Subject: petrol-electric survey drone

Hello,

We rent survey equipment to mapping contractors. We need a drone that takes off and lands vertically, then cruises on a fixed wing on petrol, because our customers work from forest clearings and quarry floors far from mains power. We expect to take 100 a year. Renters are careless, so it must put up with rough handling and be repairable piece by piece.

It carries any of our sensors, up to 6 kg. Each hangs from two M5 screws 40 mm apart and has a neck of up to 90 x 80 mm that looks straight down. We want five hours in the air at 90 km/h or more, and two minutes of hover per flight. The lift supply must be 44 V, to suit our chargers.

Two people lift it, so 50 kg is the limit with fuel and sensor. Assembled, it stands in a 4.5 x 2.6 m tent bay. Packed, no piece may be longer than 1.8 m. Two people should rig it in 15 minutes without tools.

It should take 3 g in flight without permanent set, touchdowns at 1.2 m/s, and 15 g knocks on the sensor. It works from -10 to 40 °C, in dust and light showers. The petrol tank and its fumes must be kept apart from the batteries, and one switch on the outside must stop everything.

The works cost should stay near 30,000 euros without the sensor, with the tooling paid back within two years. The builder is a light fabrication shop in sheet plastic, plywood and metal. It lays up no composites, and it has no money for steel moulds.

Regards,
Fleet purchasing

## Design

**What five hours and a clearing ask for**

I start with mass. Aircraft of this class weigh about 26.5 kg dry with a camera. This shop works in plastic sheet and aluminium tube, so I expect nearer 30 kg, plus 1.5 kg of cable. A 6 kg sensor in place of the 0.5 kg camera and 8.3 litres of petrol (6.1 kg) bring that to about 43 kg. I size everything at 43 kg.

Cruise at 28 m/s with a lift-to-drag ratio of 10 takes 42 N x 28 m/s = 1.2 kW, or 1.8 kW at the propeller shaft. Five hours of that is 9 kWh, or 55 kg of batteries at 0.165 kWh/kg, so the customer is right to ask for petrol. Tilting rotors would save parts, but would send all the cruise power through a generator and add four loaded pivots. I choose four fixed lift rotors on batteries and a petrol pusher for cruise, with the rotors stopped.

**Rotors, booms and a low propeller**

Each rotor holds up 105 N. A 660 mm disc needs 105^1.5 / √(2 x 1.225 x 0.342) = 1,180 W in theory, so about 1,680 W at the shaft. At an estimated 5,400 rpm that is 3.0 N m, against the motor's 3.5 N m rating. At 6,400 rpm thrust rises by (6,400/5,400)² to 1.4 times the weight, for 4.2 N m of the 7 N m peak. At the full 50 kg only 1.2 would remain, so mass growth is what I watch. Turning at 6,400 rpm takes 40 V at 160 rpm/V, before losses, so the thrust left on sagging packs must be worked out before release. Direct-drive outrunners need no reducer, and diagonal rotors turn the same way, which gives yaw control.

With motor losses, hover takes 7.9 kW, or 180 A at 44 V. Two six-cell 12 Ah packs in series last 3.2 minutes to 80% discharge. The controllers limit the rail to 4 x 80 = 320 A, within the packs' 360 A and the contactor's 400 A.

The rotors sit on two booms 1,300 mm apart. That leaves 66 mm in front view between each rotor disc and the 508 mm pusher disc. The booms also carry an inverted-V tail, clear of the propeller.

The pusher's axis is 295 mm up, so its disc clears the ground by only 41 mm, and the gear strokes about 30 mm. Taller legs would fix this, at a cost in mass and drag. Instead the starter drive parks the blades level for lift-off and landing. The aircraft therefore depends on that parking, and the autopilot waits for it to be confirmed before it descends. Should parking fail, an endless wait would keep the aircraft up until it fell, so the wait ends after 20 s. With two minutes of hover that makes 2.3 of the packs' 3.2 minutes. The autopilot then lands regardless: an upright blade keeps about 11 mm on a level floor, but on rough ground, or 2° tail-low (323 mm behind the rear gear x tan 2° = 11 mm), it may break. That stays open: the legs must grow, or the parking needs a second device to back it up.

**A wing that comes apart without tools**

The wing has 1.15 m² and a 15% section, thick enough for a 32 mm tube. It breaks at x = ±135 and ±690 mm. Telescoping tubes take bending, a rear tube or pin takes torsion, and draw latches only stop withdrawal. Bolted joints would be lighter but need tools and lose screws.

With lift spread by area, the centre joiner sees 167 N m per g at the pod's cheeks. A 32 x 2.5 tube has a section modulus of 1,587 mm³, so 3 g gives 316 MPa. 7075-T6 yields at about 455 MPa; 6061-T6 would bend. The outer joiner must be bent for the dihedral, so it is 6061. It sees 67 N m per g and 151 MPa at 3 g, and yields at about 240 MPa. Where it ends, the 20 x 1.5 mm outer spar, again 7075, sees 33 N m per g and 264 MPa at 3 g.

Bare aluminium sliding on aluminium would gall in rental use. The wing's main joiners slide in phenolic bushes with 0.2 mm of play, two to each socket. Their centres are 228 mm apart at the root, so 3 g loads them with up to 2.0 kN, or 3 MPa.

The front booms slide 130 mm over the main boom tube, and a 6 mm dowel keeps the rotor upright. Full thrust of 148 N at 625 mm puts 88 MPa into the 32 x 1.5 tube. A doubler covers the part that the pylon's holes weaken.

**Skins without lay-up or steel moulds**

Bought-in carbon shells would save several kilograms, but not at this cost. Injection moulds for a 1.25 m pod shell would never pay back at 100 a year. I vacuum-form the skins in hollow tools, which leave the outer face true, and trim them on the router. Boom and tail skins are shared between left and right. The pod shells are PET, which petrol does not craze. The wing skins are ASA for weather.

Formed sheet is thin and uneven, so laser-cut plywood ribs locate in the nose and a thicker glue line takes up the variation further aft. Cedar stringers stop the wing's thin skins from buckling. They are held by 0.8 mm foam tape, because ASA grows far more with heat than cedar does.

Pylons, tail roots, tips and bay frames combine curved faces with seats and sockets. They are sintered PA12, with no tooling. The motor mounts are milled, since they need a true bore.

**Petrol beside 44 volts**

The tank lies under the wing, near the balance point, so burning fuel hardly moves the balance. A bladder inside a rotomoulded shell comes out through the wing hatch. Two closed plywood bulkheads bound the bay. Leads pass through close rubber glands, and the bay is aired and drained through the belly. The batteries and avionics are ahead of it. Behind it, the fuel line shares an aired bay with the power unit, so it runs as one length in a fire sleeve from filter to carburettor. That is a compromise. The power unit must be ignition-protected, so that its relay cannot light a leak.

The 60 cc twin hangs on four silicone isolators, each with a cup that stops its nod. Four longerons carry the firewall's load to the rear bulkhead. The alternator recharges the lift packs at 6 A, so two minutes of hover come back in about an hour.

Lift feeds go through drawer connectors in the wing roots, and phase leads run inside the boom tubes. The controllers bolt to finned plates under the wing, because the booms have no room to cool them.

**Servos and sensor**

An aileron of 700 x 55 mm at 35 m/s needs about 0.3 x 750 Pa x 0.0385 m² x 0.055 m = 0.5 N m. One servo type, rated at 2 N m with a peak of 3 N m, serves all five drives. The ruddervators are smaller.

The sensor plate hangs on four fail-safe dampers under two 20 x 20 x 1.5 mm angles. At 15 g, 6 kg pulls 883 N and stresses an angle to about 95 MPa and the 4.76 mm plate, across its screw holes, to about 106 MPa; both are 6061. The belly opening is 100 x 100 mm.

**Building and mending**

Frames and trays are screwed together first and the tank is strapped in, then the shells are bonded round them. The wing panels close before their connectors go in, so these can be replaced from the joint face. Engine, booms, gear, servos and controllers all unscrew. A split skin is a bonded repair.

**Check against the brief**

- 6 kg on two M5 screws, neck 90 x 80 mm: met, whichever way the neck's long side lies. The opening is 100 mm both ways (90 + 2 x 5), since one only 90 mm long would leave a lengthwise neck no room to move on its dampers. The lift trunk bends round the neck's corner with the same 5 mm to spare.
- Five hours: about six by estimate, if the engine burns no more than 6.1 kg / (6 h x 1.8 kW) = 0.56 kg/kWh, the alternator's load left out; to be tested. 90 km/h: designed for 28 m/s (101 km/h); to be tested.
- Two minutes of hover: 3.2 by calculation; to be tested hot and cold.
- 44 V: met, by two packs of 22.2 V in series (44.4 V).
- 50 kg: met by estimate at 43 kg; to be weighed.
- Tent bay: met, 4.0 x 2.36 m with a front blade pointing forward.
- Packed length: met; the longest piece is an outer panel with its joiner, 1.56 m.
- 15 minutes without tools: 17 latches; time to be tested.
- 3 g: met in the spar tubes; skins and glue lines to be load-tested.
- 1.2 m/s touchdown: the tapered bows should take 1.5 m/s at 42 kg, which is more energy than 1.2 m/s at 43 kg; drop test needed.
- 15 g on the sensor: met downward in the angles and the plate; dampers, tray and sideways knocks to be tested.
- Temperature, dust and showers: to be tested. Lithium cells must not be charged below 0 °C, yet only a full or hot cell stops the charge: a stop for cold ones must be added.
- Tank apart from batteries: met in layout, though the 44 V feeds to the wings cross above the tank; sealing to be tested. The wing sockets are sealed, so that vapour cannot reach their contacts. Protection of the leads is missed: the feeds, and the power unit's battery leads beside them, must each wear a tough sleeve from the front bulkhead to its end and be held apart where they cross, so that none can chafe bare and light vapour. The feeds cross with 1 mm between them, which sleeves with a 0.5 mm wall would use up, so the run over the tank has to be laid out afresh, with a holder at the crossing.
- One stop switch: met for rotors, engine, starter and servos, by a three-pole switch on the starboard flank. The autopilot stays live, and bridges two of the poles in flight so that a broken lead cannot end it. After a crash that it takes for flight, those two alone would stop nothing, so the third closes on stop and itself turns the bridges off. A crash that also cuts the third pole's lead would defeat it. So would a third pole that had failed unseen, since a normal stop does without it: before each flight the crew must press the switch with the bridges on, and the lift supply and the servos must both go dead. The cut lead is still unanswered: the third pole needs a second one, run another way. The switch is pressed in to stop, so a latch that lets go cannot end a flight.
- Repair piece by piece: met for all that unscrews or unlatches; skins are bonded repairs. Rough handling: to be tested.
- 30,000 euros and tooling payback: not costed. Formed skins, printed fittings, stock tube and one servo type serve them, but the formed sheet parts need 27 tools between them. Parts, hours and tools have yet to be priced, with the tools spread over 200 aircraft.

The weak spots are the thrust margin, the parked propeller and the weight of plastic and aluminium.

**Sparks: not yet safe**

The model that follows has neither the sleeves over the tank nor the holder at the crossing, and its list of bought units does not yet ask for an ignition-protected power unit. All three hold up its release.

design.py (build123d, millimetres) builds the pieces and their assembly, and ends with product, the parts list, where each made piece names the folder of its shop programs. Its other words: bodies: what moves as one, the first standing still; joins: how the copies of a body hold; joints: a tree, each at 0 in the pose drawn; loops: pins that close a linkage; cables: drawn only; order: each copy with the way it comes from, and how far; show: about six seconds of the product at work; yearly: how many are made in a year; spec: the ratings, loads, sizes and flows of such a product; drives: what moves each axis; tools: tool points with their payload; balances: it walks, flies, swims or balances. Part 1 of 6:

FILE: design.py
"""Gasoline-electric VTOL survey drone: x along the span (port is +x), y aft, z up from the floor."""

import math
from bisect import bisect
from collections import defaultdict, namedtuple
from functools import cache
from itertools import accumulate, pairwise

from build123d import *


PORT, STARBOARD = 1, -1
HANDS = {PORT: "Port", STARBOARD: "Starboard"}
UPPER, LOWER = 1, -1
BOND, RIM = 0.12, 0.09  # glue line at a skin; half the glue line between two skins
SLIP, SLIDE = 0.3, 0.4  # play in a cut or printed hole, for what is bonded in and for what is drawn out in the field
THIN_PLY, THICK_PLY = 3, 6
THIN_SHEET, PLATE, MID_PLATE, THICK_PLATE = 1.9, 3.04, 4.76, 6.35
CLEAR = {3: 3.4, 4: 4.5, 5: 5.5, 6: 6.6}  # ISO 273 medium
PITCH = {3: 0.5, 4: 0.7, 5: 0.8, 6: 1.0, 10: 1.5}  # ISO 261 coarse
PILOT_D, INSERT_D, CLINCH_D = 2.3, 4, {3: 4.2, 4: 5.4}  # for ISO 7049 ST2.9, an M3 heat-set insert, and self-clinching nuts
DOWEL, SHEAR_PIN, APEX_PIN = (6, 24), (4, 6), (8, 80)  # ISO 2338

POD_WALL, WING_WALL, BOOM_WALL, PRINT_WALL = 1.6, 1.0, 1.2, 1.6
TOP_WALL, NOSE_WALL, RIB_INSET, SEAT_INSET = 1.15, 1.3, 1.47, 1.41  # ribs and battens locate in the nose; further aft a thicker glue line takes up the skin's free side

# Pod and booms, a row for each section: y, half width, bottom, top, height of the widest line, fullness (2 is an ellipse)
POD = [(-930, 10, 235, 255, 245, 2), (-923, 27, 218, 268, 245, 2), (-900, 50, 198, 288, 245, 2.1), (-850, 78, 176, 325, 247, 2.2),
       (-750, 107, 158, 367, 252, 2.3), (-650, 120, 154, 383, 256, 2.3), (-540, 125, 156, 381, 258, 2.4), (-400, 125, 160, 362, 260, 2.5),
       (-260, 122, 164, 345, 262, 2.6), (-160, 120, 165, 352, 264, 2.7), (-20, 118, 165, 378, 266, 2.8), (120, 114, 165, 375, 269, 2.8),
       (230, 106, 168, 344, 274, 2.7), (295, 95, 187, 348, 280, 2.6), (350, 80, 212, 348, 287, 2.4), (380, 71, 227, 348, 291, 2.3)]
FAIRING = [(-229, 62, 300, 341, 320, 2.3), (-205, 76, 300, 351, 320, 2.3), (-180, 85, 300, 358, 320, 2.3), (-155, 90, 300, 366, 320, 2.3), (-135, 85, 300, 370, 320, 2.3),
           (-115, 70, 300, 370, 320, 2.3)]  # blends the pod's back into the wing's upper face
FAIRING_BED, SEAM_RELIEF = 0.2, (28, 0.5)  # the glue under it; the width and depth of a groove that clears the ridge of the pod's seam
NOSE_Y, FIREWALL_Y, RUN_ON = -898, 350, 15  # the nose cap is a piece of its own, so that a shell fits the router
# The hatch's seam in side view, as y and z; it runs level at its lowest, where vises hold the hatch for trimming
HATCH_SEAM = [(-915, 289), (-850, 276), (-760, 269), (-645, 269), (-560, 298), (-460, 334), (-400, 339), (-275, 336), (-255, 338), (-240, 344), (-228, 353)]
HATCH_GAP, HATCH_END = 0.8, -232
SEAL_T, SEAL_LAP, SEAL_LIP, SEAL_SQUEEZE = 1.2, 8, 5, 0.2  # a hatch's seal laps under the fixed skin, and its lip under the hatch
HATCH_LATCHES = ((-814, 0), (-462, 20))  # y on the seam, lean
BOOM_X, BOOM_Z, BOOM_R, TAIL_BOOM_R, ROTOR_Y = 650, 298, 27, 23, 675
COLLAR_Y, FRONT_BREAK, PYLON_END, REAR_COLLAR_Y, TAIL_BREAK, CONE_Y = -112, -50, 225, 860, 905, 1190
FRONT_BOOM = [(-778, 4, -3, 3, 0, 2), (-773, 14, -9, 9, 0, 2), (-764, 24, -13, 13, 0, 2), (-742, 38, -19, 18, 0, 2.1), (-675, 51, -24, 22, 0, 2.4), (-610, 41, -26, 25, 0, 2.3),
              (-520, BOOM_R + 1, -BOOM_R, BOOM_R, 0, 2), (-440, BOOM_R, -BOOM_R, BOOM_R, 0, 2), (COLLAR_Y, BOOM_R, -BOOM_R, BOOM_R, 0, 2)]
REAR_BOOM = [(PYLON_END, BOOM_R, -BOOM_R, BOOM_R, 0, 2), (440, BOOM_R, -BOOM_R, BOOM_R, 0, 2), (520, BOOM_R + 1, -30, BOOM_R, 0, 2), (610, 42, -37, 25, 0, 2.3),
             (675, 51, -39, 22, 0, 2.4), (740, 40, -33, 22, 0, 2.2), (805, 25, -24, TAIL_BOOM_R, 0, 2),
             (835, TAIL_BOOM_R, -TAIL_BOOM_R, TAIL_BOOM_R, 0, 2), (REAR_COLLAR_Y, TAIL_BOOM_R, -TAIL_BOOM_R, TAIL_BOOM_R, 0, 2)]
TAIL_BOOM = [(TAIL_BREAK, TAIL_BOOM_R, -TAIL_BOOM_R, TAIL_BOOM_R, 0, 2), (1020, TAIL_BOOM_R, -TAIL_BOOM_R, TAIL_BOOM_R, 0, 2), (1200, 22, -26, 18, -4, 2),
             (1310, 19, -27, 11, -8, 2), (1345, 12, -22, 2, -10, 2), (1357, 4, -15, -7, -11, 2)]
PYLON_PLANS = ((4, -100, 21), (58, -109, 27))  # height over the boom's axis, nose, half width

# Wing and tail panels: leading edge and chord at each end. The sections are NACA 2415 and 0013
Panel = namedtuple("Panel", "x0 nose0 chord0 x1 nose1 chord1 thick camber")
WING_Z, ROOT_X, JOINT_X, OUTER_SPAN, DIHEDRAL = 352, 135, 690, 1148, 1.7
ROOT_SECTION, JOINT_SECTION, END_SECTION, WING_FOIL = (-155, 380), (-115, 337), (-30, 188), (0.15, 0.02)
CENTRE = Panel(-ROOT_X, *ROOT_SECTION, ROOT_X, *ROOT_SECTION, *WING_FOIL)
INNER = Panel(ROOT_X, *ROOT_SECTION, JOINT_X, *JOINT_SECTION, *WING_FOIL)
OUTER = Panel(0, *JOINT_SECTION, OUTER_SPAN, *END_SECTION, *WING_FOIL)
TIP = [(0, *END_SECTION, 0), (30, -25, 182, 1), (60, -12, 170, 5), (90, 9, 152, 12), (115, 34, 132, 20), (140, 70, 103, 30), (163, 112, 69, 41)]  # out, nose, chord, rise
SEAM, KINK_SEAM, BLUNT = 0.4, 1.5, 3.5  # a skin stops short of its end rib's face; every trailing edge is cut back to a land
TAIL_HALF, TAIL_CHORD, TAIL_NOSE_Y, TAIL_MIDDLE, TAIL_SLOPE, TAIL_SWEEP, APEX_R, APEX_NOSE_Y = 300, 205, 1025, 350, 23.8, 5.6, 150, 1093
# The tail is rigged nose down. With the centre of gravity anywhere from y = -45 (full payload) to +15, and the neutral point at +91, the ruddervators then trim
# within 7 degrees of neutral at 28 m/s and within 12 at the stall, of their 25
TAIL_INCIDENCE = -4
TAIL = Panel(-TAIL_HALF, 0, TAIL_CHORD, TAIL_HALF, 0, TAIL_CHORD, 0.13, 0)
ROOT_LATCH_Y, JOINT_LATCH_Y, APEX_LATCH_Y = (-68, 136), (-65, 128), 1187
WING_HATCH = (0, 89, 156, 196, 45)  # x, y, width, length, corner radius

# Wing structure, tubes as diameter and wall
SPAR_Y, REAR_SPAR_Y, PLUG_Y, SPAR_Z = -45, 90, 28, 6
CENTRE_JOINER, REAR_JOINER, OUTER_JOINER, SLEEVE, REAR_SPAR = (32, 2.5), (12, 1.5), (32, 2), (38, 1.4), (16, 0.9)
BOOM_TUBE, BOOM_DOUBLER, OUTER_SPAR, TAIL_SPAR, TUBE_CHAMFER = (32, 1.5), (36, 1.8), (20, 1.5), (14, 0.9), 0.5
BUSH_PLAY, BUSH_GLUE = 0.2, 0.2  # on the diameter; the bushes of a joint are bonded in on a jig's mandrels, so that they line up whatever the tube's bore
ENGAGEMENT, REAR_ENGAGEMENT, KINK_R, KINK_X, OUTER_JOINER_REACH = 250, 30, 600, 709, 345
OUTER_SPAR_END, OUTER_SPAR_RUN, BUSH_LENGTH, TIP_SOCKET = (OUTER_SPAN, 18, 3), (225, 1150), 20, 26
INNER_RIBS = (290, 440, 604)
OUTER_RIBS = (175, 355, 500, 640, 780, 925, 1068, OUTER_SPAN - THIN_PLY / 2)
TAIL_RIBS, TAIL_SPAR_Y, TAIL_SPAR_HALF = (-170, -62, 62, 170), 51, 335
CENTRE_WELL = (0, 26, 140, 274, 5)
STRINGER, STRINGER_LENGTHS, BATTEN_DEPTH = (3, 8), {"Short": 300, "Middle": 496, "Long": 1064}, 5
TAPE = 0.8  # foam tape bonds the stringers to the skin; it takes up the skin's free side, and its growth with heat
STRINGERS = {INNER: (ROOT_X + 13, [(UPPER, "Middle", (15, 31, 40, 49, 58, 70)), (LOWER, "Middle", (14, 67)), (LOWER, "Short", (33, 50))]),  # first x; face, length, per cent of the chord
             OUTER: (7.5, [(UPPER, "Long", (10, 35, 47, 59)), (LOWER, "Middle", (40, 56))])}
BATTENS = {"Centre": (CENTRE, 7 - ROOT_X, ROOT_X - 7), "Inner": (INNER, ROOT_X + 7, JOINT_X - 7), "Outer": (OUTER, 8, 570), "Tip": (OUTER, 571, OUTER_SPAN - 4),
           "Tail": (TAIL, 4 - TAIL_HALF, TAIL_HALF - 4)}  # inside the nose, where upper and lower skin meet
BOOM_RIB_T, BOOM_RIB_END, BOOM_BOLTS, BOOM_BOLT_DEPTH = 10, 142, ((-10, 70), (125, 80)), 17
BOLT_SLEEVE, BOLT_SEAT_Z = (10, 1.7), -20.5
PYLON_WELL = (BOOM_X, 48, 38, 72, 6)
Drawer = namedtuple("Drawer", "width height nose back pitch")  # a connector whose flange lies sunk in an end rib, and is screwed from the joint's side
ROOT_DRAWER, JOINT_DRAWER, DRAWER_FLANGE, DRAWER_FLOAT = Drawer(56, 20, 14, 14, 70), Drawer(25, 10, 7, 8, 38), 3, 1
PLUG_D, PLUG_LENGTH, PLUG_NOSE, PLUG_PIN = 28.8, 24, (22, 14), 19  # the round connectors in the booms; a set screw through the wall holds each, and sets its depth and turn
COMPASS, COMPASS_PITCH, COMPASS_AT = (26, 18, 7), 34, (45, 72, -2.6)

# Control surfaces: length, chord, half depth at the shoulder, drop of the trailing edge, half depth of the hinge spar, servo bay ahead of the hinge, throw
Surface = namedtuple("Surface", "length chord shoulder drop spar bay throw")
AILERON, RUDDERVATOR = Surface(700, 55, 8.2, 2.9, 7.1, 72, 20), Surface(480, 50, 6.5, 0, 5.7, 55, 25)
AILERON_X, HINGE_GAP, HINGE_SPAR_W, HINGE_D, HINGE_LEG, BEVEL, EDGE = 710, 0.6, 9, 5, 20, 5, 0.8
HORN_PEGS, ARM, BALL_X, LINK_LENGTH = ((-9, 14), (9, 14)), 20, 5, 18
SERVO_BODY, SERVO_SHAFT_Y, SERVO_TOP_X, SERVO_LUG_X, SERVO_LUG_PITCH = (30, 36, 15), 9, -4.5, -13, 43
Bay = namedtuple("Bay", "width length cover radius")
SERVO_BAY, CONTROLLER_BAY, CONTROLLER_AT = Bay(92, 60, 2, 5.5), Bay(124, 94, 2, 0), (522, 28)
CONTROLLER_BODY, CONTROLLER_PITCH, CONTROLLER_SCREWS = (84, 35, 15), 40, 64
FINS, FIN_PITCH, FIN = 14, 8, (1.5, 12)

# Inside the booms
BOOM_TUBE_RUN, FRONT_TUBE_RUN, BOOM_SLEEVE_RUN, DOUBLER_RUN = (-180, 1010), (-700, -180.5), (-290, FRONT_BREAK), (FRONT_BREAK + 0.5, 165)
BOOM_CABLE_HOLES, MOTOR_CABLE_Y, CABLE_HOLE_D = (30, 60), 42, 16
FORMERS_Y, BULB_FORMER_Y, SPIGOT, BOOM_DOWEL_Z = (-425, 425), 600, 12, 26
MOUNT_TOP, MOUNT_PLATE, MOUNT_WIDTH, MOUNT_LENGTH, MOUNT_R, MOTOR_BOLTS = 19.5, 5.5, 62, 40, 18.5, (52, 30)
MOTOR_D, MOTOR_H, MOTOR_WELL_D, ACCESS_D = 88, 26, 91, 8
HUB_H, HUB_CIRCLE, PILOT, CLAMP_T = 10, 23, 10, 3
ROTOR_BLADE = [(12, 26, 0, 8), (40, 36, 9, 6), (75, 58, 19, 5.5), (115, 62, 17, 5), (180, 52, 11, 4), (260, 35, 8, 2.6), (315, 20, 6, 1.6), (330, 9, 6, 1.2)]  # radius, chord, angle, thickness
PUSHER_BLADE = [(16, 30, 0, 17), (45, 33, 28, 11), (85, 41, 29, 7), (130, 42, 20, 5.5), (190, 32, 14, 3.6), (240, 18, 11, 2), (254, 8, 11, 1.4)]

# In and under the pod
NOSE_FRAME_Y, BEARER_Y, BAY_FRAME_Y, FRONT_FRAME_Y, CRADLE_Y, REAR_FRAME_Y = -756, -606, -440, -222, -20, 176
BATTERY_DECK, AVIONICS_DECK, FLANGE, FLANGE_SCREW = (200, 168, 110, 40, 0), (285, 204, 186, 60, 12), 18, 12  # height, width, flange width, screws' x, depth of the side lips
RAISED_SCREW_X, FRAME_INSERT = 84, (5.6, 9, 0.8)  # the avionics tray's rear flange stands up, so that its screws are reached by the nose hatch; their nuts as shank, collar, thickness
LIFT_PACK, LIFT_PACK_Y, SYSTEM_PACK, SYSTEM_PACK_Y, STRAP = (77, 183, 56), -580, (136, 43, 42), -705, (25, 1.2)
PACK_STRAPS_Y, TANK_STRAPS_Y, PAD = (-630, -530), (-85, 60), 2
CHEEK_X, CHEEK_T, CHEEK_LOW, CHEEK_SCREW_Z, WING_HATCH_SCREWS = 62, 7.94, 307, 319, ((55, 370), (148, 356))
TANK = [(-208, 90, 192, 294, 262, 3), (-196, 99, 184, 301, 262, 3), (-170, 105, 179, 305, 262, 3), (-100, 108, 176, 307, 262, 3),
        (75, 108, 176, 307, 262, 3), (135, 103, 180, 307, 262, 3), (154, 98, 184, 307, 262, 3), (168, 89, 193, 298, 262, 3)]
TANK_WALL, TANK_OPENING, TANK_DRAIN_Y, BLADDER_WALL, NECK = 2, 48, 20, 0.4, (32, 8)  # the tank's shell holds a bladder of 8.3 litres, whose neck has that diameter and height
STOPPER_Y, STOPPER_D, CLUNK_AT, CLUNK_LENGTH = 125, 25, (7, 47, 184.7), 20
SADDLE_RUN, SADDLE_T, TANK_PAD, TANK_PAD_Z, LINER_T, LINER_SQUEEZE = (-170, 130), 4, (150, 84, 10), 246, 3, 0.8  # the tank bears on rubber and foam alone
DRAINS, DRAIN_D = {STARBOARD: (12, (-660, -560, -100, 60)), PORT: (14, (200, 230))}, 4  # distance from the keel, and each y
# As y, z: two holes in the starboard belly air the tank's bay; two high on the port flank, ahead of the tank's vent and across the pod from it, cool the power unit
AIR_HOLES_AT, AIR_HOLE_D = {STARBOARD: ((-195, 167), (155, 168)), PORT: ((200, 285), (222, 285))}, 12
PIPE_CIRCLE, PIPE_REACH, PIPE_Z, PROBE = 15, 16, 9, (6, 130)
FILLER_AT, FILTER_AT, VENT_VALVE_AT = (STOPPER_Y - PIPE_CIRCLE / 2, 318), (33, 330), (-33, 330)
KEEL_STRIP, KEEL_RUNS = (18, 1.2), [(LOWER, -885, -757), (LOWER, -749, -607), (LOWER, -599, -441), (LOWER, -215, -21), (LOWER, -13, 175), (LOWER, 225, 324), (UPPER, -215, -158), (UPPER, 228, 324)]
FRONT_GLAND, REAR_GLAND, GLAND_T, GLAND_LAP = (0, 318, 102, 28, 6), (0, 310, 104, 12, 5), 2, 4  # the windows that they close: x, z, width, height, radius
HIGH_LANE, SUPPLY_LANE, REAR_LANE = 326.5, 311, 310
FRONT_LANES = {"system": (32, 6), "charge": (24.5, 4), "main": (17.5, 5), "port wing": (9.5, 6), "starboard wing": (1, 6), "control": (-6, 3), "ignition": (-11, 3), "throttle": (-16, 3),
               "level": (-21, 3), "receiver": (-26, 3)}  # x, diameter
REAR_LANES = {"system": 47, "charge": 39.5, "main": 32.5, "control": -33, "ignition": -39, "throttle": -45}
SUPPLY_LANES, SUPPLY_D, TRUNK_D, HOSE_D, SLEEVED_HOSE_D, ANTENNA_LANE = (18, 45), 6.5, 8, 5, 8, (60, 184)
GEAR_BLOCK, GEAR_BLOCK_Z, GEAR_BOLTS, GEAR_BLOCK_SCREWS, GEAR_FRAME_TOP, GEAR_SPACER_D = (26, 36, 14), 178, (68, 20), 16, 210, 10
BOW_TOP, BOW_FLAT, BOW_R, BOW_ANGLE, BOW_LEG = 160, 48, 100, 56, 128
BOW_WIDTH, BOW_SHOULDER, BOW_WAIST, BOW_TOE = 62, 50, 28, 20  # tapered like its bending moment, so that all of it springs: good for 1.5 m/s of sink at 42 kg
Unit = namedtuple("Unit", "x y width length height turn")
ARMING_SWITCH, FUSE_BOX, MONITOR = Unit(0, -461, 84, 28, 20, 0), Unit(67, -467, 26, 26, 20, 90), Unit(-68, -467, 26, 28, 16, 90)
RADIO, REGULATOR = Unit(-82, -392, 56, 36, 14, 90), Unit(-82, -329, 32, 22, 16, 90)
AIRSPEED, NOSE_ARCH_Z, NIPPLE_PITCH, NIPPLE_LENGTH = Unit(0, 340, 28, 18, 10, 0), 328, 9, 7  # high on the nose frame, its y being the height, so that its hoses drain outward
STATIC_PORT_AT = (-870, 246)  # on both flanks, where the skin's pressure is the free stream's to 3 per cent of the dynamic head
SOCKET_DEPTH = 4
AUTOPILOT_AT, AUTOPILOT_BOLTS, DAMPER, DAMPER_WAIST = (-28, -385), (30, 76), (10, 15), 6.5
CAMERA_Y, CAMERA_BOLTS, KEY_HOLE_D, PAYLOAD_PLATE, PAYLOAD_BOLTS, PAYLOAD_DAMPER = -364, 40, 12, (132, 76), (118, 56), (15, 15)
RAIL, RAIL_LENGTH, RAIL_SCREWS, RAIL_GAUGE = (20, 1.5), 202, 190, 12  # an angle as leg and wall; 6 kg at 15 g stress rails and plate to under 120 MPa
BELLY_NOTCH, BELLY_WINDOW, BELLY_TOP, BELLY_SEAT, BELLY_SCREWS, GLASS_D, GLASS_Z = (128, 10), (100, 100, 8), 170, 169.5, (72, 110), 44, 164  # the notch as length and end radius
BOARD_AT, BOARD, BOARD_BOLTS, BOARD_LIFT = (48, -370), (68, 118, 2), (58, 108), 6
BOARD_PORTS = {"main": (14, 53), "backup": (-14, 53), "camera": (-29, 12), "autopilot": (-28, -20), "arming": (-18, -52), "battery": (-6.5, -52), "beacon": (17, -53),
               "port wing": (27, 27), "starboard wing": (27, 3), "control": (27, -15), "engine": (27, -28), "stop": (27, -42)}
BUS_Y, BUS_X, BUS_BAR, BUS_PITCH, BUS_BASE, BUS_BASE_BOLTS = -291, 38, (60, 16), 20, (162, 24, 10), 150
BUS_COVER, BUS_COVER_WALL, BUS_COVER_SCREWS = (142, 38, 18), 1.2, [(0, -5), (0, 5)]
TRUNK_LUG, FEED_LUG, LUG_LENGTH = (9.6, 7), (7.8, 5.6), 24  # the barrel and its bore, for the stripped cores of AWG 4 and AWG 6
GNSS_Y, GNSS_TOP, GNSS_BOLTS = 53, 378, 30
STOP_SWITCH_AT, BEACON_AT, ANTENNA_AT, VENT_AT = (-330, 261), (-285, 169), (-180, 169), (255, 180)
FITTING_D, SWITCH_HOLE_D, SWITCH_DEPTH = 6.2, 16.27, 30  # the switch's hole is a 41/64 inch drill's

# Engine, from the middle of its cylinders
ENGINE_Y, ENGINE_Z, ENGINE_BOLTS, BACKPLATE_Y, BACKPLATE_T, ISOLATOR = 435, 295, 60, -44, 6, (20, 20)
SNUBBER_D, SNUBBER_TRAVEL = 24, 1.5  # a cup round each isolator stops the engine's nod
CRANKCASE_D, NOSE_D, CRANK_D, PORT_X, PORT_Z, PORT_BOLTS, GASKET = 62, 36, 17, 72, 25, 48, 0.5
SHOULDER_Y, HUB_SEAT_D, CRANK_END, KEY, KEY_Y, KEY_DEPTH = 54.5, 14, 116, (5, 18), 66, 3  # DIN 6885
PROP_Y, PROP_H, PROP_CIRCLE, PROP_WASHER_T = 78, 20, 29, 5
CAN, CAN_RUN, CAN_Z, CAN_CAP_T, HEADER, STACK, STACK_Y, STACK_TOP = (38, 0.9), (-38, 52), 49, 0.91, (19, 1.2), (16, 0.8), -26, 162
CARB_Y, CARB_Z, CARB_BOLTS, THROTTLE_X, THROTTLE_Z, THROTTLE_SERVO_AT, SHELF_Z = 8, 34, 40, 19, 52, (-44, 60), 38
SHELF_BOLTS = ((-10, -66), (-10, -50))
GROMMET_AT, HOSE_GROMMET_AT, PMU_Z, PMU_BOLTS, IGNITION_Z, IGNITION_BOLTS = (-50, 290), (14, 331), 285, 46, 241, 30
LONGERONS, LONGERON_FLATS, STANDOFF_FLATS, AIR_OUTLETS, AIR_OUTLET_D = ((49, 327), (42, 232)), 7, 13, ((50, 290), (50, 264), (-50, 264)), 14
RING_LENGTH, RING_WALL, RING_WEB, RING_BOSS = 22, 2, (8, 3), (13, 12)

# Draw latch, from the seam that it closes
LATCH_SCREWS, KEEPER_SCREWS, LATCH_T, BAR_X, BAR_Z = ((-30, 0), (-20, 0)), ((14, -5), (14, 5)), 1.2, 9, 4.2
LATCH_SEAT, KEEPER_SEAT, CURVED_DIP, LATCH_PLATE = -25, 14, 8.2, (18, 9)

WING = Pos(0, 0, WING_Z)
OUTER_WING = WING * Pos(JOINT_X, 0, 0) * Rot(0, -DIHEDRAL, 0)
BOOM = Pos(BOOM_X, 0, BOOM_Z)
RIGGING = Pos(0, TAIL_CHORD / 2, 0) * Rot(-TAIL_INCIDENCE, 0, 0) * Pos(0, -TAIL_CHORD / 2, 0)
TAIL_PLANE = Pos(BOOM_X, TAIL_NOSE_Y, BOOM_Z) * Rot(0, TAIL_SLOPE, 0) * Rot(0, 0, -TAIL_SWEEP) * Pos(-TAIL_MIDDLE, 0, 0) * RIGGING
APEX_AXIS_Z = BOOM_Z + BOOM_X * math.tan(math.radians(TAIL_SLOPE)) - APEX_R / math.cos(math.radians(TAIL_SLOPE))
ENGINE, CRANK_TURN = Pos(0, ENGINE_Y, ENGINE_Z), Rot(0, 6, 0)
BASE = (Align.CENTER, Align.CENTER, Align.MIN)
HANG = (Align.CENTER, Align.CENTER, Align.MAX)
X, Y, Z = Vector(1, 0, 0), Vector(0, 1, 0), Vector(0, 0, 1)


# Sculpted bodies

def row_at(rows, y):
    """The section at y, on a smooth curve through the rows that never overshoots them."""
    rates = [[(v - u) / (b[0] - a[0]) for u, v in zip(a, b)] for a, b in zip(rows, rows[1:])]
    slopes = [rates[0], *([2 * p * q / (p + q) if p * q > 0 else 0 for p, q in zip(a, b)] for a, b in zip(rates, rates[1:])), rates[-1]]
    k = min(max(bisect([r[0] for r in rows], y) - 1, 0), len(rows) - 2)
    h = rows[k + 1][0] - rows[k][0]
    t = (y - rows[k][0]) / h
    return [(1 + 2 * t) * (1 - t) ** 2 * a + t * (1 - t) ** 2 * h * p + t * t * (3 - 2 * t) * b + t * t * (t - 1) * h * q
            for a, b, p, q in zip(rows[k], rows[k + 1], slopes[k], slopes[k + 1])]


def inset_row(rows, y, wall):
    """The section at y of the surface that lies a wall further in."""
    row, after = row_at(rows, y), row_at(rows, y + 0.1)
    moved = [v + way * wall * math.hypot(1, (w - v) / 0.1) for v, w, way in zip(row[1:4], after[1:4], (-1, 1, -1))]
    return (y, *moved, *row[4:])


def section_point(row, angle):
    """The point of a section on the ray at that angle (0 is port, 90 the top)."""
    y, half, low, high, mid, full = row
    c, s = math.cos(math.radians(angle)), math.sin(math.radians(angle))
    r = (abs(c) ** full + abs(s) ** full) ** (-1 / full)
    return Vector(half * r * c, y, mid + (high - mid if s > 0 else mid - low) * r * s)


def section(row, start=None):
    """The whole outline of a section, or the half that begins at the angle start."""
    if start is None:
        return Wire([Edge.make_spline([section_point(row, a) for a in range(-90, 270, 15)], periodic=True, parameters=list(range(25)))])
    points = [section_point(row, start + a) for a in range(0, 181, 15)]
    ways = [(section_point(row, a + 0.01) - section_point(row, a - 0.01)) * (15 / 0.02) for a in (start, start + 180)]
    return Wire([Edge.make_spline(points, ways, parameters=list(range(13)), scale=False), Edge.make_line(points[-1], points[0])])


def section_places(rows, y0, y1):
    """The y of each section of a loft, closest where the outline changes fastest."""
    fine = [row_at(rows, y0 + (y1 - y0) * k / 600) for k in range(601)]
    run = [0, *accumulate(math.hypot(b[0] - a[0], 3 * max(abs(v - u) for u, v in zip(a[1:4], b[1:4]))) for a, b in zip(fine, fine[1:]))]
    count = min(max(round(run[-1] / 20), 6), 48)
    spots = [(min(bisect(run, s := run[-1] * k / count), 600), s) for k in range(count + 1)]
    return [fine[i][0] - (fine[i][0] - fine[i - 1][0]) * (run[i] - s) / (run[i] - run[i - 1]) for i, s in spots]


def body(rows, wall=0, start=None, span=None):
    """A solid along y through the rows."""
    return Solid.make_loft([section(inset_row(rows, y, wall), start) for y in section_places(rows, *(span or (rows[0][0], rows[-1][0])))])


@cache
def pod_body(wall=0, start=None):
    """The pod, run on a little past both its ends."""
    return body(POD, wall, start, (NOSE_Y - RUN_ON, FIREWALL_Y + RUN_ON))


@cache
def pod_half():
    """The port half of the pod's skin, untrimmed."""
    return (pod_body(start=-90) & slab((RIM, 150), (NOSE_Y, FIREWALL_Y), (100, 420))) - pod_body(POD_WALL)


@cache
def hatch_blank():
    return (pod_body() & slab((-150, 150), (NOSE_Y + HATCH_GAP, HATCH_END), (100, 420))) - pod_body(POD_WALL)


def boom_half(rows, face):
    """The upper or lower half of a boom's skin; the front one is closed at its nose, and a little thicker there."""
    span = (rows[0][0] + (BOOM_WALL if rows is FRONT_BOOM else -1), rows[-1][0] + 1)
    return (body(rows, start=90 - 90 * face) & slab((-60, 60), (-800, 900), sorted((face * RIM, face * 60)))) - Pos(0, 0.25, 0) * body(rows, BOOM_WALL, span=span)


def on_body(rows, y, z):
    """The point of the port side at y and z, and the normal there."""
    def point(y, z):
        _, half, low, high, mid, full = row_at(rows, y)
        return Vector(half * max(1 - abs((z - mid) / (high - mid if z > mid else mid - low)) ** full, 0) ** (1 / full), y, z)
    return point(y, z), (point(y + 1, z) - point(y - 1, z)).cross(point(y, z + 0.5) - point(y, z - 0.5)).normalized()


def station(panel, x):
    """Leading edge and chord at x."""
    t = (x - panel.x0) / (panel.x1 - panel.x0)
    return panel.nose0 + t * (panel.nose1 - panel.nose0), panel.chord0 + t * (panel.chord1 - panel.chord0)


def ordinate(panel, s, face):
    """NACA four-digit section: the height of the upper (1) or lower (-1) face, or of the mean line (0), as a part of the chord."""
    half = 5 * panel.thick * (0.2969 * math.sqrt(s) - 0.126 * s - 0.3516 * s ** 2 + 0.2843 * s ** 3 - 0.1036 * s ** 4)
    mean = panel.camber * (1 - ((s - 0.4) / (0.4 if s < 0.4 else 0.6)) ** 2)
    return mean + face * half


def height(panel, x, y, face):
    nose, chord = station(panel, x)
    return chord * ordinate(panel, min(max((y - nose) / chord, 0), 1), face)


def on_panel(panel, x, y, face=1):
    """The point of a panel's face over x and y, and the outward normal there."""
    rise = [height(panel, x + a, y + b, face) - height(panel, x - a, y - b, face) for a, b in ((0.5, 0), (0, 0.5))]
    return Vector(x, y, height(panel, x, y, face)), Vector(-rise[0], -rise[1], 1).normalized() * face


def foil_points(panel, x, face, inset=0, stop=None, nose_extra=0):
    """One face of the section at x, moved in by inset and round the nose by nose_extra more, as far as the chord plane or y = stop."""
    nose, chord = station(panel, x)

    def point(u):
        a, p, b = (Vector(x, nose + chord * v * v, chord * ordinate(panel, v * v, face)) for v in (max(u - 1e-4, 0), u, u + 1e-4))
        way, deep = (b - a).normalized(), inset + nose_extra * min(max(2 - 4.5 * u, 0), 1)
        return p + Vector(0, way.Z, -way.Y) * (face * deep) if u else Vector(x, nose + deep, 0)

    low, high = 0.0, 1.0
    for _ in range(31):
        p = point(middle := (low + high) / 2)
        low, high = (middle, high) if p.Z * face > 0 and (stop is None or p.Y < stop) else (low, middle)
    points = [point(low * k / 14) for k in range(15)]
    return points if stop is not None else [*points[:-1], Vector(x, points[-1].Y, 0)]


def foil_edge(points):
    return Edge.make_spline(points, parameters=list(range(len(points))))


def blunt_face(panel, x, face):
    """The edges of one face, from the nose over the trailing edge's land to the chord plane."""
    points = foil_points(panel, x, face, stop=sum(station(panel, x)) - BLUNT)
    return [foil_edge(points), Edge.make_line(points[-1], Vector(x, points[-1].Y, 0))]


def foil(panel, x, inset=0, stop=None, face=0):
    """The outline of the section at x, or of its half on one face."""
    if face:
        outer, land = blunt_face(panel, x, face)
        return Wire([outer, land, Edge.make_line(land @ 1, outer @ 0)])
    upper, lower = (foil_points(panel, x, f, inset, stop) for f in (1, -1))
    return Wire([foil_edge(upper), *([Edge.make_line(upper[-1], lower[-1])] if stop is not None else []), foil_edge(lower[::-1])])


def panel_body(panel, x0, x1, inset=0, face=0):
    return Solid.make_loft([foil(panel, x, inset, face=face) for x in (x0, x1)], ruled=True)


def panel_skin(panel, x0, x1, face, wall):
    def outline(x):
        outer = foil_points(panel, x, face, stop=sum(station(panel, x)) - BLUNT)
        inner = foil_points(panel, x, face, wall, nose_extra=NOSE_WALL - wall)
        outer[0], land, inner[-1], inner[0] = (Vector(x, p.Y, face * RIM) for p in (outer[0], outer[-1], inner[-1], inner[0]))
        return Wire([foil_edge(outer), Edge.make_line(outer[-1], land), Edge.make_line(land, inner[-1]), foil_edge(inner[::-1]), Edge.make_line(inner[0], outer[0])])
    return Solid.make_loft([outline(x0), outline(x1)], ruled=True)


def window(x, y, width, length, radius=None, turn=0):
    """A rounded rectangle, or without a radius a circle."""
    with BuildSketch() as sketch:
        with Locations((x, y)):
            if radius:
                RectangleRounded(width, length, radius, rotation=turn)
            else:
                Circle(width / 2)
    return sketch.sketch


def bore(at, along, d, before, after):
    """A round cutter through the point at."""
    along = Vector(along).normalized()
    return Solid.make_cylinder(d / 2, before + after, Plane(Vector(at) - along * before, z_dir=along))


def hatch_line(shift=0):
    """The hatch's seam in side view, moved up by shift."""
    places = [a + (b - a) * k / 4 for (a, _), (b, _) in pairwise(HATCH_SEAM) for k in range(4)]
    return Edge.make_spline([Vector(0, y, row_at(HATCH_SEAM, y)[1] + shift) for y in (*places, HATCH_SEAM[-1][0])])


def above_hatch_line(shift):
    line = hatch_line(shift)
    a, b = line @ 0, line @ 1
    turns = [b, Vector(0, b.Y, 420), Vector(0, a.Y - 30, 420), Vector(0, a.Y - 30, a.Z), a]
    return Pos(-150, 0, 0) * Solid.extrude(Face(Wire([line, *(Edge.make_line(p, q) for p, q in zip(turns, turns[1:]))])), (300, 0, 0))


def inside_pod(point, wall):
    """How far a point lies inside the surface that is a wall in from the pod's, and the outward normal there."""
    def level(p):
        _, half, low, high, mid, full = inset_row(POD, p.Y, wall)
        return (abs(p.X / half) ** full + abs((p.Z - mid) / (high - mid if p.Z > mid else mid - low)) ** full) ** (1 / full)
    slope = Vector(*(level(point + way / 2) - level(point - way / 2) for way in (X, Y, Z)))
    return (1 - level(point)) / slope.length, slope.normalized()


def inner_seam(count=100):
    """The hatch's seam on the inside of the skin, from the nose cap along the port side and back along the starboard."""
    def at(share):
        _, y, z = line @ share
        _, half, _, high, mid, full = inset_row(POD, y, POD_WALL)
        return Vector(half * max(1 - ((z - mid) / (high - mid)) ** full, 0) ** (1 / full), y, z)
    line, shares = hatch_line(HATCH_GAP / 2), range(10000)
    first = bisect(shares, NOSE_Y + SPIGOT + 5, key=lambda k: (line @ (k / 10000)).Y) / 10000
    last = bisect(shares, False, lo=5000, key=lambda k: at(k / 10000).X == 0) / 10000
    side = [at(last - (last - first) * (k / count) ** 2) for k in range(count, -1, -1)]
    return Edge.make_spline([*side, *(Vector(-p.X, p.Y, p.Z) for p in side[-2::-1])])


def saddle_line():
    """The wing's seat on the pod, in side view."""
    return WING * foil_edge(foil_points(CENTRE, 0, LOWER, -BOND, stop=sum(ROOT_SECTION) - BLUNT))


def above_saddle_line():
    line = saddle_line()
    a, b = line @ 0, line @ 1
    turns = [b, Vector(0, b.Y, 420), Vector(0, a.Y, 420), a]
    return Pos(-150, 0, 0) * Solid.extrude(Face(Wire([line, *(Edge.make_line(p, q) for p, q in zip(turns, turns[1:]))])), (300, 0, 0))


def belly_notch(gap=0):
    """The camera's hatch in side view, a gap inside the pod's cut edge."""
    length, radius = BELLY_NOTCH
    return Plane.YZ * window(CAMERA_Y, BELLY_TOP - 30, length - 2 * gap, 60 - 2 * gap, radius - gap).face()


def inside_of(rows, y0, y1, wall):
    """A flat face at y0 that stays a wall inside the body as far as y1."""
    a, b = inset_row(rows, y0, wall), inset_row(rows, y1, wall)
    return Face(section((y0, min(a[1], b[1]), max(a[2], b[2]), min(a[3], b[3]), min(a, b, key=lambda row: row[1])[4], min(a[5], b[5]))))


def slab(x, y, z):
    """A box from the ranges of its three coordinates."""
    return Solid.make_box(x[1] - x[0], y[1] - y[0], z[1] - z[0], Plane((x[0], y[0], z[0])))


# Places

def spot(place, x=0, y=0, z=0):
    return (place * Pos(x, y, z)).position


def way_of(place, direction):
    return spot(place, *direction) - place.position


def facing(at, z_dir, x_dir=None):
    return Plane(at, x_dir=x_dir, z_dir=z_dir).location


def sided(place, hand, even=X):
    """The place on that side, for a piece that is symmetric across its own x (or y), or is mirrored across it."""
    if hand == PORT:
        return place
    o, x, z = (Vector(-v.X, v.Y, v.Z) for v in (place.position, way_of(place, X), way_of(place, Z)))
    return facing(o, z, -x if even == X else x)


def corners(width, length, x=0, y=0):
    return [(x + a * width / 2, y + b * length / 2) for a in (-1, 1) for b in (-1, 1)]


def ring_of(d, count=4, start=45):
    return [(d / 2 * math.cos(a), d / 2 * math.sin(a)) for a in (math.radians(start + 360 * k / count) for k in range(count))]


def carried(place, seat):
    return spot(place, *seat[0]), way_of(place, seat[1])


def latch_bar(dip):
    return Vector(BAR_X, 0, BAR_Z - (BAR_X - LATCH_SEAT) * math.tan(math.radians(dip)))


def latch_between(base, keeper, dip=0):
    """Places of a latch and of its keeper, each flat on its own seat (a point and a normal), with the loop drawn against the hook."""
    across = base[1].cross(keeper[0] - base[0]).normalized()
    latch = facing(base[0], base[1], across.cross(base[1])) * Pos(-LATCH_SEAT, 0, 0)
    along = across.cross(keeper[1]).normalized()
    return latch, facing(keeper[0], keeper[1], along) * Pos((spot(latch, *latch_bar(dip)) - keeper[0]).dot(along) - BAR_X, 0, 0)


ROOT_LATCHES = [latch_between(carried(WING, on_panel(INNER, ROOT_X - LATCH_SEAT, y)), carried(WING, on_panel(CENTRE, ROOT_X - KEEPER_SEAT, y))) for y in ROOT_LATCH_Y]
JOINT_LATCHES = [latch_between(carried(OUTER_WING, on_panel(OUTER, -LATCH_SEAT, y)), carried(WING, on_panel(INNER, JOINT_X - KEEPER_SEAT, y))) for y in JOINT_LATCH_Y]


def hatch_latch_place(y, lean):
    z = row_at(HATCH_SEAM, y)[1]
    middle, normal = on_body(POD, y, z)
    up = normal.cross(Vector(0, math.cos(math.radians(lean)), math.sin(math.radians(lean)))).normalized()
    return latch_between(*(on_body(POD, p.Y, p.Z) for p in (middle + up * s - normal * (s * s / 220) for s in (LATCH_SEAT, KEEPER_SEAT))), CURVED_DIP)


def boom_latch_places(y, radius, toward):
    """On both flanks of a boom, in its own coordinates; toward is the way to the keeper."""
    return [latch_between(*((Vector(k * (radius + 0.5), y + toward * s, 0), X * k) for s in (LATCH_SEAT, KEEPER_SEAT))) for k in (1, -1)]


def apex_seat(run):
    radius = APEX_R + spot(RIGGING, *on_panel(TAIL, 0, APEX_LATCH_Y - APEX_NOSE_Y)[0]).Z + 1
    normal = Vector(-math.sin(run / radius), 0, math.cos(run / radius))
    return Vector(0, APEX_LATCH_Y, APEX_AXIS_Z) + normal * radius, normal


POD_LATCHES = [hatch_latch_place(*h) for h in HATCH_LATCHES]
FRONT_LATCHES, TAIL_LATCHES = boom_latch_places(FRONT_BREAK, BOOM_R, 1), boom_latch_places(TAIL_BREAK, TAIL_BOOM_R, -1)
APEX_LATCH = latch_between(apex_seat(LATCH_SEAT), apex_seat(KEEPER_SEAT), CURVED_DIP)


def latch_holes(latches, part, frame=Location(), hands=(PORT,)):
    """Screw holes under the latches (part 0) or their keepers (1), as point, normal and diameter."""
    places = [frame.inverse() * sided(pair[part], hand, Y) for pair in latches for hand in hands]
    return [(spot(p, *s), way_of(p, Z), CLEAR[3]) for p in places for s in (LATCH_SCREWS, KEEPER_SCREWS)[part]]


def hinge_place(panel, surface, x):
    """x runs along the hinge, y aft."""
    sweep = math.degrees(math.atan((panel.nose1 + panel.chord1 - panel.nose0 - panel.chord0) / (panel.x1 - panel.x0)))
    return Pos(x, sum(station(panel, x)) - surface.chord, surface.drop) * Rot(0, 0, sweep)


def bay_place(panel, frame, y):
    """Flat on the panel's underside, y ahead of or behind the frame, and parallel to its x."""
    at = spot(frame, 0, y, 0)
    point, normal = on_panel(panel, at.X, at.Y, LOWER)
    along = way_of(frame, X)
    return facing(point, along * normal.dot(along) - normal, along)


AILERON_HINGE, RUDDERVATOR_HINGE = hinge_place(OUTER, AILERON, AILERON_X), hinge_place(TAIL, RUDDERVATOR, 0)
AILERON_BAY, RUDDERVATOR_BAY = bay_place(OUTER, AILERON_HINGE, -AILERON.bay), bay_place(TAIL, RUDDERVATOR_HINGE, -RUDDERVATOR.bay)
CONTROLLER_PLACE = bay_place(INNER, Pos(*CONTROLLER_AT), 0)

KINK = Vector(KINK_X, SPAR_Y, WING_Z + SPAR_Z)
SPAR_WAY = (spot(OUTER_WING, *OUTER_SPAR_END) - KINK).normalized()
KINK_ANGLE = SPAR_WAY.get_angle(X)
KINK_REACH = KINK_R * math.tan(math.radians(KINK_ANGLE / 2))


def outer_spar_at(x):
    """The outer spar's axis at x, in the outer panel's coordinates."""
    a, b = spot(OUTER_WING.inverse(), *KINK), Vector(OUTER_SPAR_END)
    return a + (b - a) * ((x - a.X) / (b.X - a.X))


# Shared features

def pierce(holes, reach=6):
    for at, normal, d in holes:
        add(bore(at, normal, d, reach, reach), mode=Mode.SUBTRACT)


def mirrored(part):
    with BuildPart() as other:
        add(part.mirror(Plane.YZ))
    return other.part


def tube(size, length, holes=(), plane=Plane.YZ, lead_in=0):
    """A tube about its middle; holes as point, normal and diameter pass through one wall."""
    with BuildPart() as piece:
        with BuildSketch(plane):
            Circle(size[0] / 2)
            Circle(size[0] / 2 - size[1], mode=Mode.SUBTRACT)
        extrude(amount=length / 2, both=True)
        if lead_in:
            chamfer(piece.edges().filter_by(GeomType.CIRCLE).group_by(SortBy.RADIUS)[-1], lead_in)
        pierce(holes, size[0] * 0.35)
    return piece.part


def hexagon_bar(flats, length):
    with BuildPart() as bar:
        with BuildSketch():
            RegularPolygon(flats / 2, 6, major_radius=False)
        extrude(amount=length)
    return bar.part


def turned(profile, plane=Plane.XZ):
    """Revolves a closed line of radius, height."""
    with BuildPart() as piece:
        with BuildSketch(plane):
            Polygon(*profile, align=None)
        revolve(axis=Axis(plane.origin, plane.y_dir))
    return piece.part


def seat_latches(places, part):
    """Gives a printed piece flat pads and pilot holes for latches (part 0) or keepers (1)."""
    for place in places:
        pad, screws = ((((-38, -6), (-8, 8)), LATCH_SCREWS), (((4, 20), (-10.5, 10.5)), KEEPER_SCREWS))[part]
        add(place * slab(*pad, (-7, 0)))
        for x, y in screws:
            add(bore(spot(place, x, y), way_of(place, Z), PILOT_D, 10, 1), mode=Mode.SUBTRACT)


# Pod

def pod_fitting(at, hand):
    point, normal = on_body(POD, *at)
    return sided(facing(point, normal), hand)


GEAR_Y = (FRONT_FRAME_Y - GEAR_BLOCK[1] / 2, REAR_FRAME_Y + THICK_PLY + GEAR_BLOCK[1] / 2)
POD_FITTINGS = {PORT: {"Beacon": BEACON_AT, "Antenna": ANTENNA_AT, "Static port": STATIC_PORT_AT},
                STARBOARD: {"Stop switch": STOP_SWITCH_AT, "Fuelling valve": FILLER_AT, "Tank vent": VENT_AT, "Static port": STATIC_PORT_AT}}
PANEL_NUTS, FITTING_HOLES = {"Stop switch": "Switch nut", "Fuelling valve": "Filter nut"}, {STOP_SWITCH_AT: SWITCH_HOLE_D, FILLER_AT: 10 + SLIP}


def pod_holes(hand):
    gear = [(Vector(x, y, row_at(POD, y)[2] + 1), -Z, GEAR_SPACER_D + 0.5) for at in GEAR_Y for x, y in corners(*GEAR_BOLTS, y=at) if x * hand > 0]
    sizes = {**{at: FITTING_HOLES.get(at, FITTING_D) for at in POD_FITTINGS[hand].values()}, **dict.fromkeys(AIR_HOLES_AT[hand], AIR_HOLE_D)}
    fittings = [(*carried(pod_fitting(at, hand), (Vector(), Z)), d) for at, d in sizes.items()]
    drains = [(Vector(hand * DRAINS[hand][0], y, row_at(POD, y)[2]), -Z, DRAIN_D) for y in DRAINS[hand][1]]
    return [*latch_holes(POD_LATCHES, 0, hands=(hand,)), *gear, *fittings, *drains]


@cache
def trimmed_pod_half():
    with BuildPart() as half:
        add(pod_half())
        add([above_hatch_line(0), above_saddle_line()], mode=Mode.SUBTRACT)
        extrude(belly_notch(), 100, both=True, mode=Mode.SUBTRACT)
    return half.part


def pod_shell(hand):
    with BuildPart() as shell:
        add(trimmed_pod_half() if hand == PORT else trimmed_pod_half().mirror(Plane.YZ))
        add([bore(*hole, 6, 6) for hole in pod_holes(hand)], mode=Mode.SUBTRACT)
    return shell.part


def make_port_pod_shell():
    return pod_shell(PORT)


def make_starboard_pod_shell():
    return pod_shell(STARBOARD)


def hatch_holes():
    return latch_holes(POD_LATCHES, 1, hands=HANDS)


def make_nose_hatch():
    with BuildPart() as hatch:
        add(hatch_blank())
        add(above_hatch_line(HATCH_GAP), mode=Mode.INTERSECT)
        add([bore(*hole, 6, 6) for hole in hatch_holes()], mode=Mode.SUBTRACT)
    return hatch.part


def make_hatch_seal():
    """A strip that is bonded under the pod's cut edge; the hatch presses on its lip, which drains to the seam's lowest point."""
    seam, outlines = inner_seam(), []
    for at, way in ((seam @ (k / 150), seam % (k / 150)) for k in range(151)):
        normal = inside_pod(at, POD_WALL)[1]
        across = normal.cross(way).normalized()
        edges = [p + normal * inside_pod(p, POD_WALL - squeeze)[0] for p, squeeze in ((at - across * SEAL_LAP, 0), (at + across * SEAL_LIP, SEAL_SQUEEZE))]
        outlines.append(Wire.make_polygon([*edges, *(p - normal * SEAL_T for p in edges[::-1])]))
    with BuildPart() as seal:
        add(Solid.make_loft(outlines, ruled=True))
    return seal.part


def seal_notches(y):
    """Where the seal crosses the frame at y: x, z, width, height, radius and turn."""
    y, z = y + THICK_PLY / 2, next(p.Z for p in hatch_line().positions([k / 700 for k in range(700)]) if p.Y > y + THICK_PLY / 2)
    at, normal = on_body(POD, y, z - 1)
    at -= normal * POD_WALL
    return [(k * at.X, at.Z, SEAL_LAP + SEAL_LIP + 7, 2 * SEAL_T + 3, 1, -k * math.degrees(math.atan2(normal.X, normal.Z))) for k in (1, -1)]


def make_keel_strip(n):
    """Laps the seam between the two shells, from one frame to the next."""
    (face, *run), (width, thick) = KEEL_RUNS[n], KEEL_STRIP
    with BuildPart() as strip:
        add(pod_body(POD_WALL + BOND) & slab((-width / 2, width / 2), run, sorted((270, 270 + face * 150))))
        add(pod_body(POD_WALL + BOND + thick), mode=Mode.SUBTRACT)
    return strip.part


def make_wing_fairing():
    span, (width, depth) = (FAIRING[0][0] - RUN_ON, FAIRING[-1][0] + RUN_ON), SEAM_RELIEF
    with BuildPart() as fairing:
        add(body(FAIRING))
        add(body(POD, -FAIRING_BED, span=span), mode=Mode.SUBTRACT)
        add(body(POD, -depth, span=span) & slab((-width / 2, width / 2), span, (300, 400)), mode=Mode.SUBTRACT)
        add(WING * Solid.make_loft([foil(CENTRE, x, -FAIRING_BED, SPAR_Y) for x in (-ROOT_X, ROOT_X)], ruled=True), mode=Mode.SUBTRACT)
    return fairing.part


NOSE = Vector(0, POD[0][0], POD[0][4])


def make_nose_cap():
    with BuildPart() as cap:
        add(body(POD, span=(NOSE.Y, NOSE_Y - BOND)))
        add(body(POD, POD_WALL + 2 * BOND, span=(NOSE_Y - 5, NOSE_Y + SPIGOT)))
        add(body(POD, POD_WALL + 2 * BOND + PRINT_WALL, span=(NOSE.Y + 8, NOSE_Y + SPIGOT + 1)), mode=Mode.SUBTRACT)
        pierce([(NOSE, Y, 8 + SLIP)], 12)
    return cap.part


PITOT = [(1, -18), (2, -18), (2, -10), (3.5, -10), (4, -9.5), (4, 0), (7, 0), (7, 2), (3, 5), (3, 13), (2, 15), (1.5, 15), (1.5, -6), (1, -6.3)]


def make_pitot():
    return turned(PITOT)

def deck_screws(deck):
    return [(k * deck[3], deck[0] - FLANGE_SCREW) for k in (-1, 1)]


def ears(unit):
    return [spot(Pos(unit.x, unit.y) * Rot(0, 0, unit.turn), k * (unit.width / 2 + 3.5)) for k in (-1, 1)]


AIRSPEED_SCREWS = [(p.X, p.Y) for p in ears(AIRSPEED)]
RAISED_SCREWS = [(k * RAISED_SCREW_X, AVIONICS_DECK[0] - THIN_SHEET + FLANGE_SCREW) for k in (-1, 1)]
GEAR_FRAME_SCREWS = [((k * GEAR_BOLTS[0] + j * GEAR_BLOCK_SCREWS) / 2, GEAR_BLOCK_Z + GEAR_BLOCK[2] / 2) for k in (-1, 1) for j in (-1, 1)]
FIREWALL_SCREWS = [(k * x, z) for x, z in LONGERONS for k in (-1, 1)]
CHEEK_SCREWS = [(k * CHEEK_X, CHEEK_SCREW_Z) for k in (-1, 1)]


def pod_frame(y, rim, open_bands, windows=(), holes=(), top=420, thick=THICK_PLY, bond=BOND):
    """A ring that is open between each pair of heights in open_bands; windows as x, z, width, height, radius; holes as points and a screw size."""
    with BuildPart() as frame:
        extrude(inside_of(POD, y, y + thick, POD_WALL + bond), thick, dir=Y)
        split(bisect_by=Plane.XY.offset(top), keep=Keep.BOTTOM)
        room = Solid.extrude(inside_of(POD, y, y + thick, POD_WALL + rim), Y * thick)
        for band in open_bands:
            add(room & slab((-150, 150), (y - 1, y + 10), band), mode=Mode.SUBTRACT)
        with BuildSketch(Plane.XZ.offset(-y)):
            for w in windows:
                add(window(*w))
            for points, size in holes:
                with Locations(*points):
                    Circle(CLEAR[size] / 2)
        extrude(amount=-thick, mode=Mode.SUBTRACT)
    return frame.part


def make_nose_frame():
    inserts = [(*at, INSERT_D, INSERT_D) for at in AIRSPEED_SCREWS]
    return pod_frame(NOSE_FRAME_Y, 14, [(BATTERY_DECK[0] + 6, NOSE_ARCH_Z)], [*seal_notches(NOSE_FRAME_Y), *inserts], [(deck_screws(BATTERY_DECK), 4)])


def make_battery_bearer():
    return pod_frame(BEARER_Y, 14, [], [(k * 24, 180, 36, 16, 6) for k in (-1, 1)], top=BATTERY_DECK[0] - THIN_SHEET)


def make_bay_frame():
    bands = [(BATTERY_DECK[0] + 6, AVIONICS_DECK[0] - FLANGE - 4), (AVIONICS_DECK[0] + 4, 400)]
    return pod_frame(BAY_FRAME_Y, 14, bands, seal_notches(BAY_FRAME_Y), [(deck_screws(BATTERY_DECK) + deck_screws(AVIONICS_DECK), 4)])


def make_front_wing_frame():
    # Both wing frames are closed bulkheads, which keep petrol and its vapour from the electrics; whatever is screwed through them is set in sealant
    inserts = [(*at, FRAME_INSERT[0], FRAME_INSERT[0]) for at in RAISED_SCREWS]
    return pod_frame(FRONT_FRAME_Y, 18, [], [FRONT_GLAND, *inserts], [([*GEAR_FRAME_SCREWS, ANTENNA_LANE], 4), (CHEEK_SCREWS, 5)])


REAR_FRAME_TOP = WING_Z + height(CENTRE, 0, REAR_FRAME_Y, LOWER) - 1


def make_rear_wing_frame():
    fittings = [(*at, 10 + SLIP, 10 + SLIP) for at in (FILTER_AT, VENT_VALVE_AT)]
    return pod_frame(REAR_FRAME_Y, 18, [], [REAR_GLAND, *fittings], [(GEAR_FRAME_SCREWS + FIREWALL_SCREWS, 4), (CHEEK_SCREWS, 5)], top=REAR_FRAME_TOP)


def make_bulkhead_seal():
    """A bead that fills the slot between the rear frame and the wing's skin, from shell to shell."""
    with BuildPart() as seal:
        add(pod_body(POD_WALL) & slab((-100, 100), (REAR_FRAME_Y, REAR_FRAME_Y + THICK_PLY), (REAR_FRAME_TOP, WING_Z - 1)))
        add(WING * panel_body(CENTRE, -ROOT_X, ROOT_X, face=LOWER), mode=Mode.SUBTRACT)
    return seal.part


def make_front_gear_frame():
    return pod_frame(FRONT_FRAME_Y - GEAR_BLOCK[1] - THICK_PLY, 18, [], [(*ANTENNA_LANE, 8, 8)], [(GEAR_FRAME_SCREWS, 4)], GEAR_FRAME_TOP)


def make_rear_gear_frame():
    """The pod tapers here, so the frame is cut full: its rear edge seats, and a wedge of glue fills the rest."""
    return pod_frame(REAR_FRAME_Y + THICK_PLY + GEAR_BLOCK[1], 18, [], holes=[(GEAR_FRAME_SCREWS, 4)], top=GEAR_FRAME_TOP, bond=-BOND)


def gland(opening, lanes):
    """Rubber sheet over a bulkhead's window, with a close hole for each lead: x, z and diameter."""
    x, z, width, high, radius = opening
    return flat_plate((width + 2 * GLAND_LAP, high + 2 * GLAND_LAP, radius + GLAND_LAP), GLAND_T, [(a - x, b - z, d, d) for a, b, d in lanes])


def make_front_gland():
    return gland(FRONT_GLAND, [*((x, HIGH_LANE, d) for x, d in FRONT_LANES.values()), *((k * x, SUPPLY_LANE, SUPPLY_D) for x in SUPPLY_LANES for k in (-1, 1))])


def make_rear_gland():
    return gland(REAR_GLAND, [(x, REAR_LANE, FRONT_LANES[name][1]) for name, x in REAR_LANES.items()])


def make_antenna_gland():
    return flat_plate((14, 14), GLAND_T, holes=[(0, 0)])


def tank_section(grow):
    """The tank's outline at its cradle, so much further out."""
    return Face(section(inset_row(TANK, CRADLE_Y, -grow)))


def make_tank_cradle():
    with BuildPart() as cradle:
        extrude(inside_of(POD, CRADLE_Y, CRADLE_Y + THICK_PLY, POD_WALL + BOND), THICK_PLY, dir=Y)
        extrude(tank_section(LINER_T - LINER_SQUEEZE), THICK_PLY, dir=Y, mode=Mode.SUBTRACT)
        split(bisect_by=Plane.XY.offset(TANK[0][4] - 10), keep=Keep.BOTTOM)
    return cradle.part


def make_cradle_liner():
    with BuildPart() as liner:
        extrude(tank_section(LINER_T - LINER_SQUEEZE), THICK_PLY, dir=Y)
        extrude(tank_section(-LINER_SQUEEZE), THICK_PLY, dir=Y, mode=Mode.SUBTRACT)
        split(bisect_by=Plane.XY.offset(TANK[0][4] - 10), keep=Keep.BOTTOM)
    return liner.part


def make_tank_saddle():
    """A U strip on a cheek's lower edge, against which the straps draw the tank."""
    inner, outer, leg = CHEEK_T / 2, CHEEK_T / 2 + 1.5, 5
    side = [(inner, 0), (inner, leg), (outer, leg), (outer, 1 - SADDLE_T), (outer - 1, -SADDLE_T)]
    with BuildPart() as saddle:
        with BuildSketch(Plane.XZ):
            Polygon(*side, *((-x, z) for x, z in side[::-1]), align=None)
        extrude(amount=(SADDLE_RUN[1] - SADDLE_RUN[0]) / 2, both=True)
    return saddle.part


def make_tank_pad():
    """Closed-cell nitrile, squeezed between the tank's end and a bulkhead; the longerons' screws lie deep in its holes."""
    x, z = LONGERONS[1]
    return flat_plate((*TANK_PAD[:2], 30), TANK_PAD[2], holes=[(k * x, z - TANK_PAD_Z) for k in (-1, 1)], size=14)


CHEEK_RUN, CHEEK_WINDOW = (FRONT_FRAME_Y + THICK_PLY, REAR_FRAME_Y), (16, 350, 52, 26, 10)
CHEEK_LIGHTENING = [(-172, 318, 36, 10, 4.5), (-130, 318, 36, 10, 4.5), (-77, 344, 18, 26, 7), (-50, 323, 24, 18, 7), (3, 322, 70, 16, 7), (64, 342, 30, 22, 8), (119, 327, 72, 28, 10)]


def cheek_threads():
    """Start, way, size and depth."""
    return [*((Vector(0, y, CHEEK_SCREW_Z), Y * k, 5, 15) for y, k in zip(CHEEK_RUN, (1, -1))), *((Vector(0, y, z), -Z, 3, 8) for y, z in WING_HATCH_SCREWS)]


def drill_blind(at, way, d, depth):
    """A hole that ends in the drill's point."""
    point = Solid.make_cone(d / 2, 0, 0.3 * d, Plane(Vector(at) + way * depth, z_dir=way))
    add(bore(at, way, d, 1, depth).fuse(point), mode=Mode.SUBTRACT)


def tap_blind(threads):
    for at, way, size, depth in threads:
        add(bore(at, way, size, 1, depth), mode=Mode.SUBTRACT)
        drill_blind(at, way, size - PITCH[size], depth + 3 * PITCH[size])


def make_wing_cheek():
    (y0, y1), (_, front_seat), (_, rear_seat) = CHEEK_RUN, *WING_HATCH_SCREWS
    with BuildPart() as cheek:
        with BuildSketch(Plane.YZ) as outline:
            Polygon((y0, CHEEK_LOW), (y1, CHEEK_LOW), (y1, 336), (160, 336), (160, rear_seat), (132, rear_seat), (108, front_seat), (18, front_seat),
                    (-10, 382), (-78, 382), (-106, 329), (y0, 329), align=None)
            fillet(outline.vertices().filter_by(lambda v: y0 < v.X < y1), 4)
            for y, size in ((SPAR_Y, CENTRE_JOINER), (REAR_SPAR_Y, REAR_JOINER)):
                with Locations((y, WING_Z + SPAR_Z)):
                    Circle((size[0] + SLIP) / 2, mode=Mode.SUBTRACT)
            for w in (*((y, CHEEK_LOW + 13, STRAP[0] + 7, 9, 3) for y in TANK_STRAPS_Y), CHEEK_WINDOW, *CHEEK_LIGHTENING):
                add(window(*w), mode=Mode.SUBTRACT)
        extrude(amount=CHEEK_T / 2, both=True)
        tap_blind(cheek_threads())
    return cheek.part
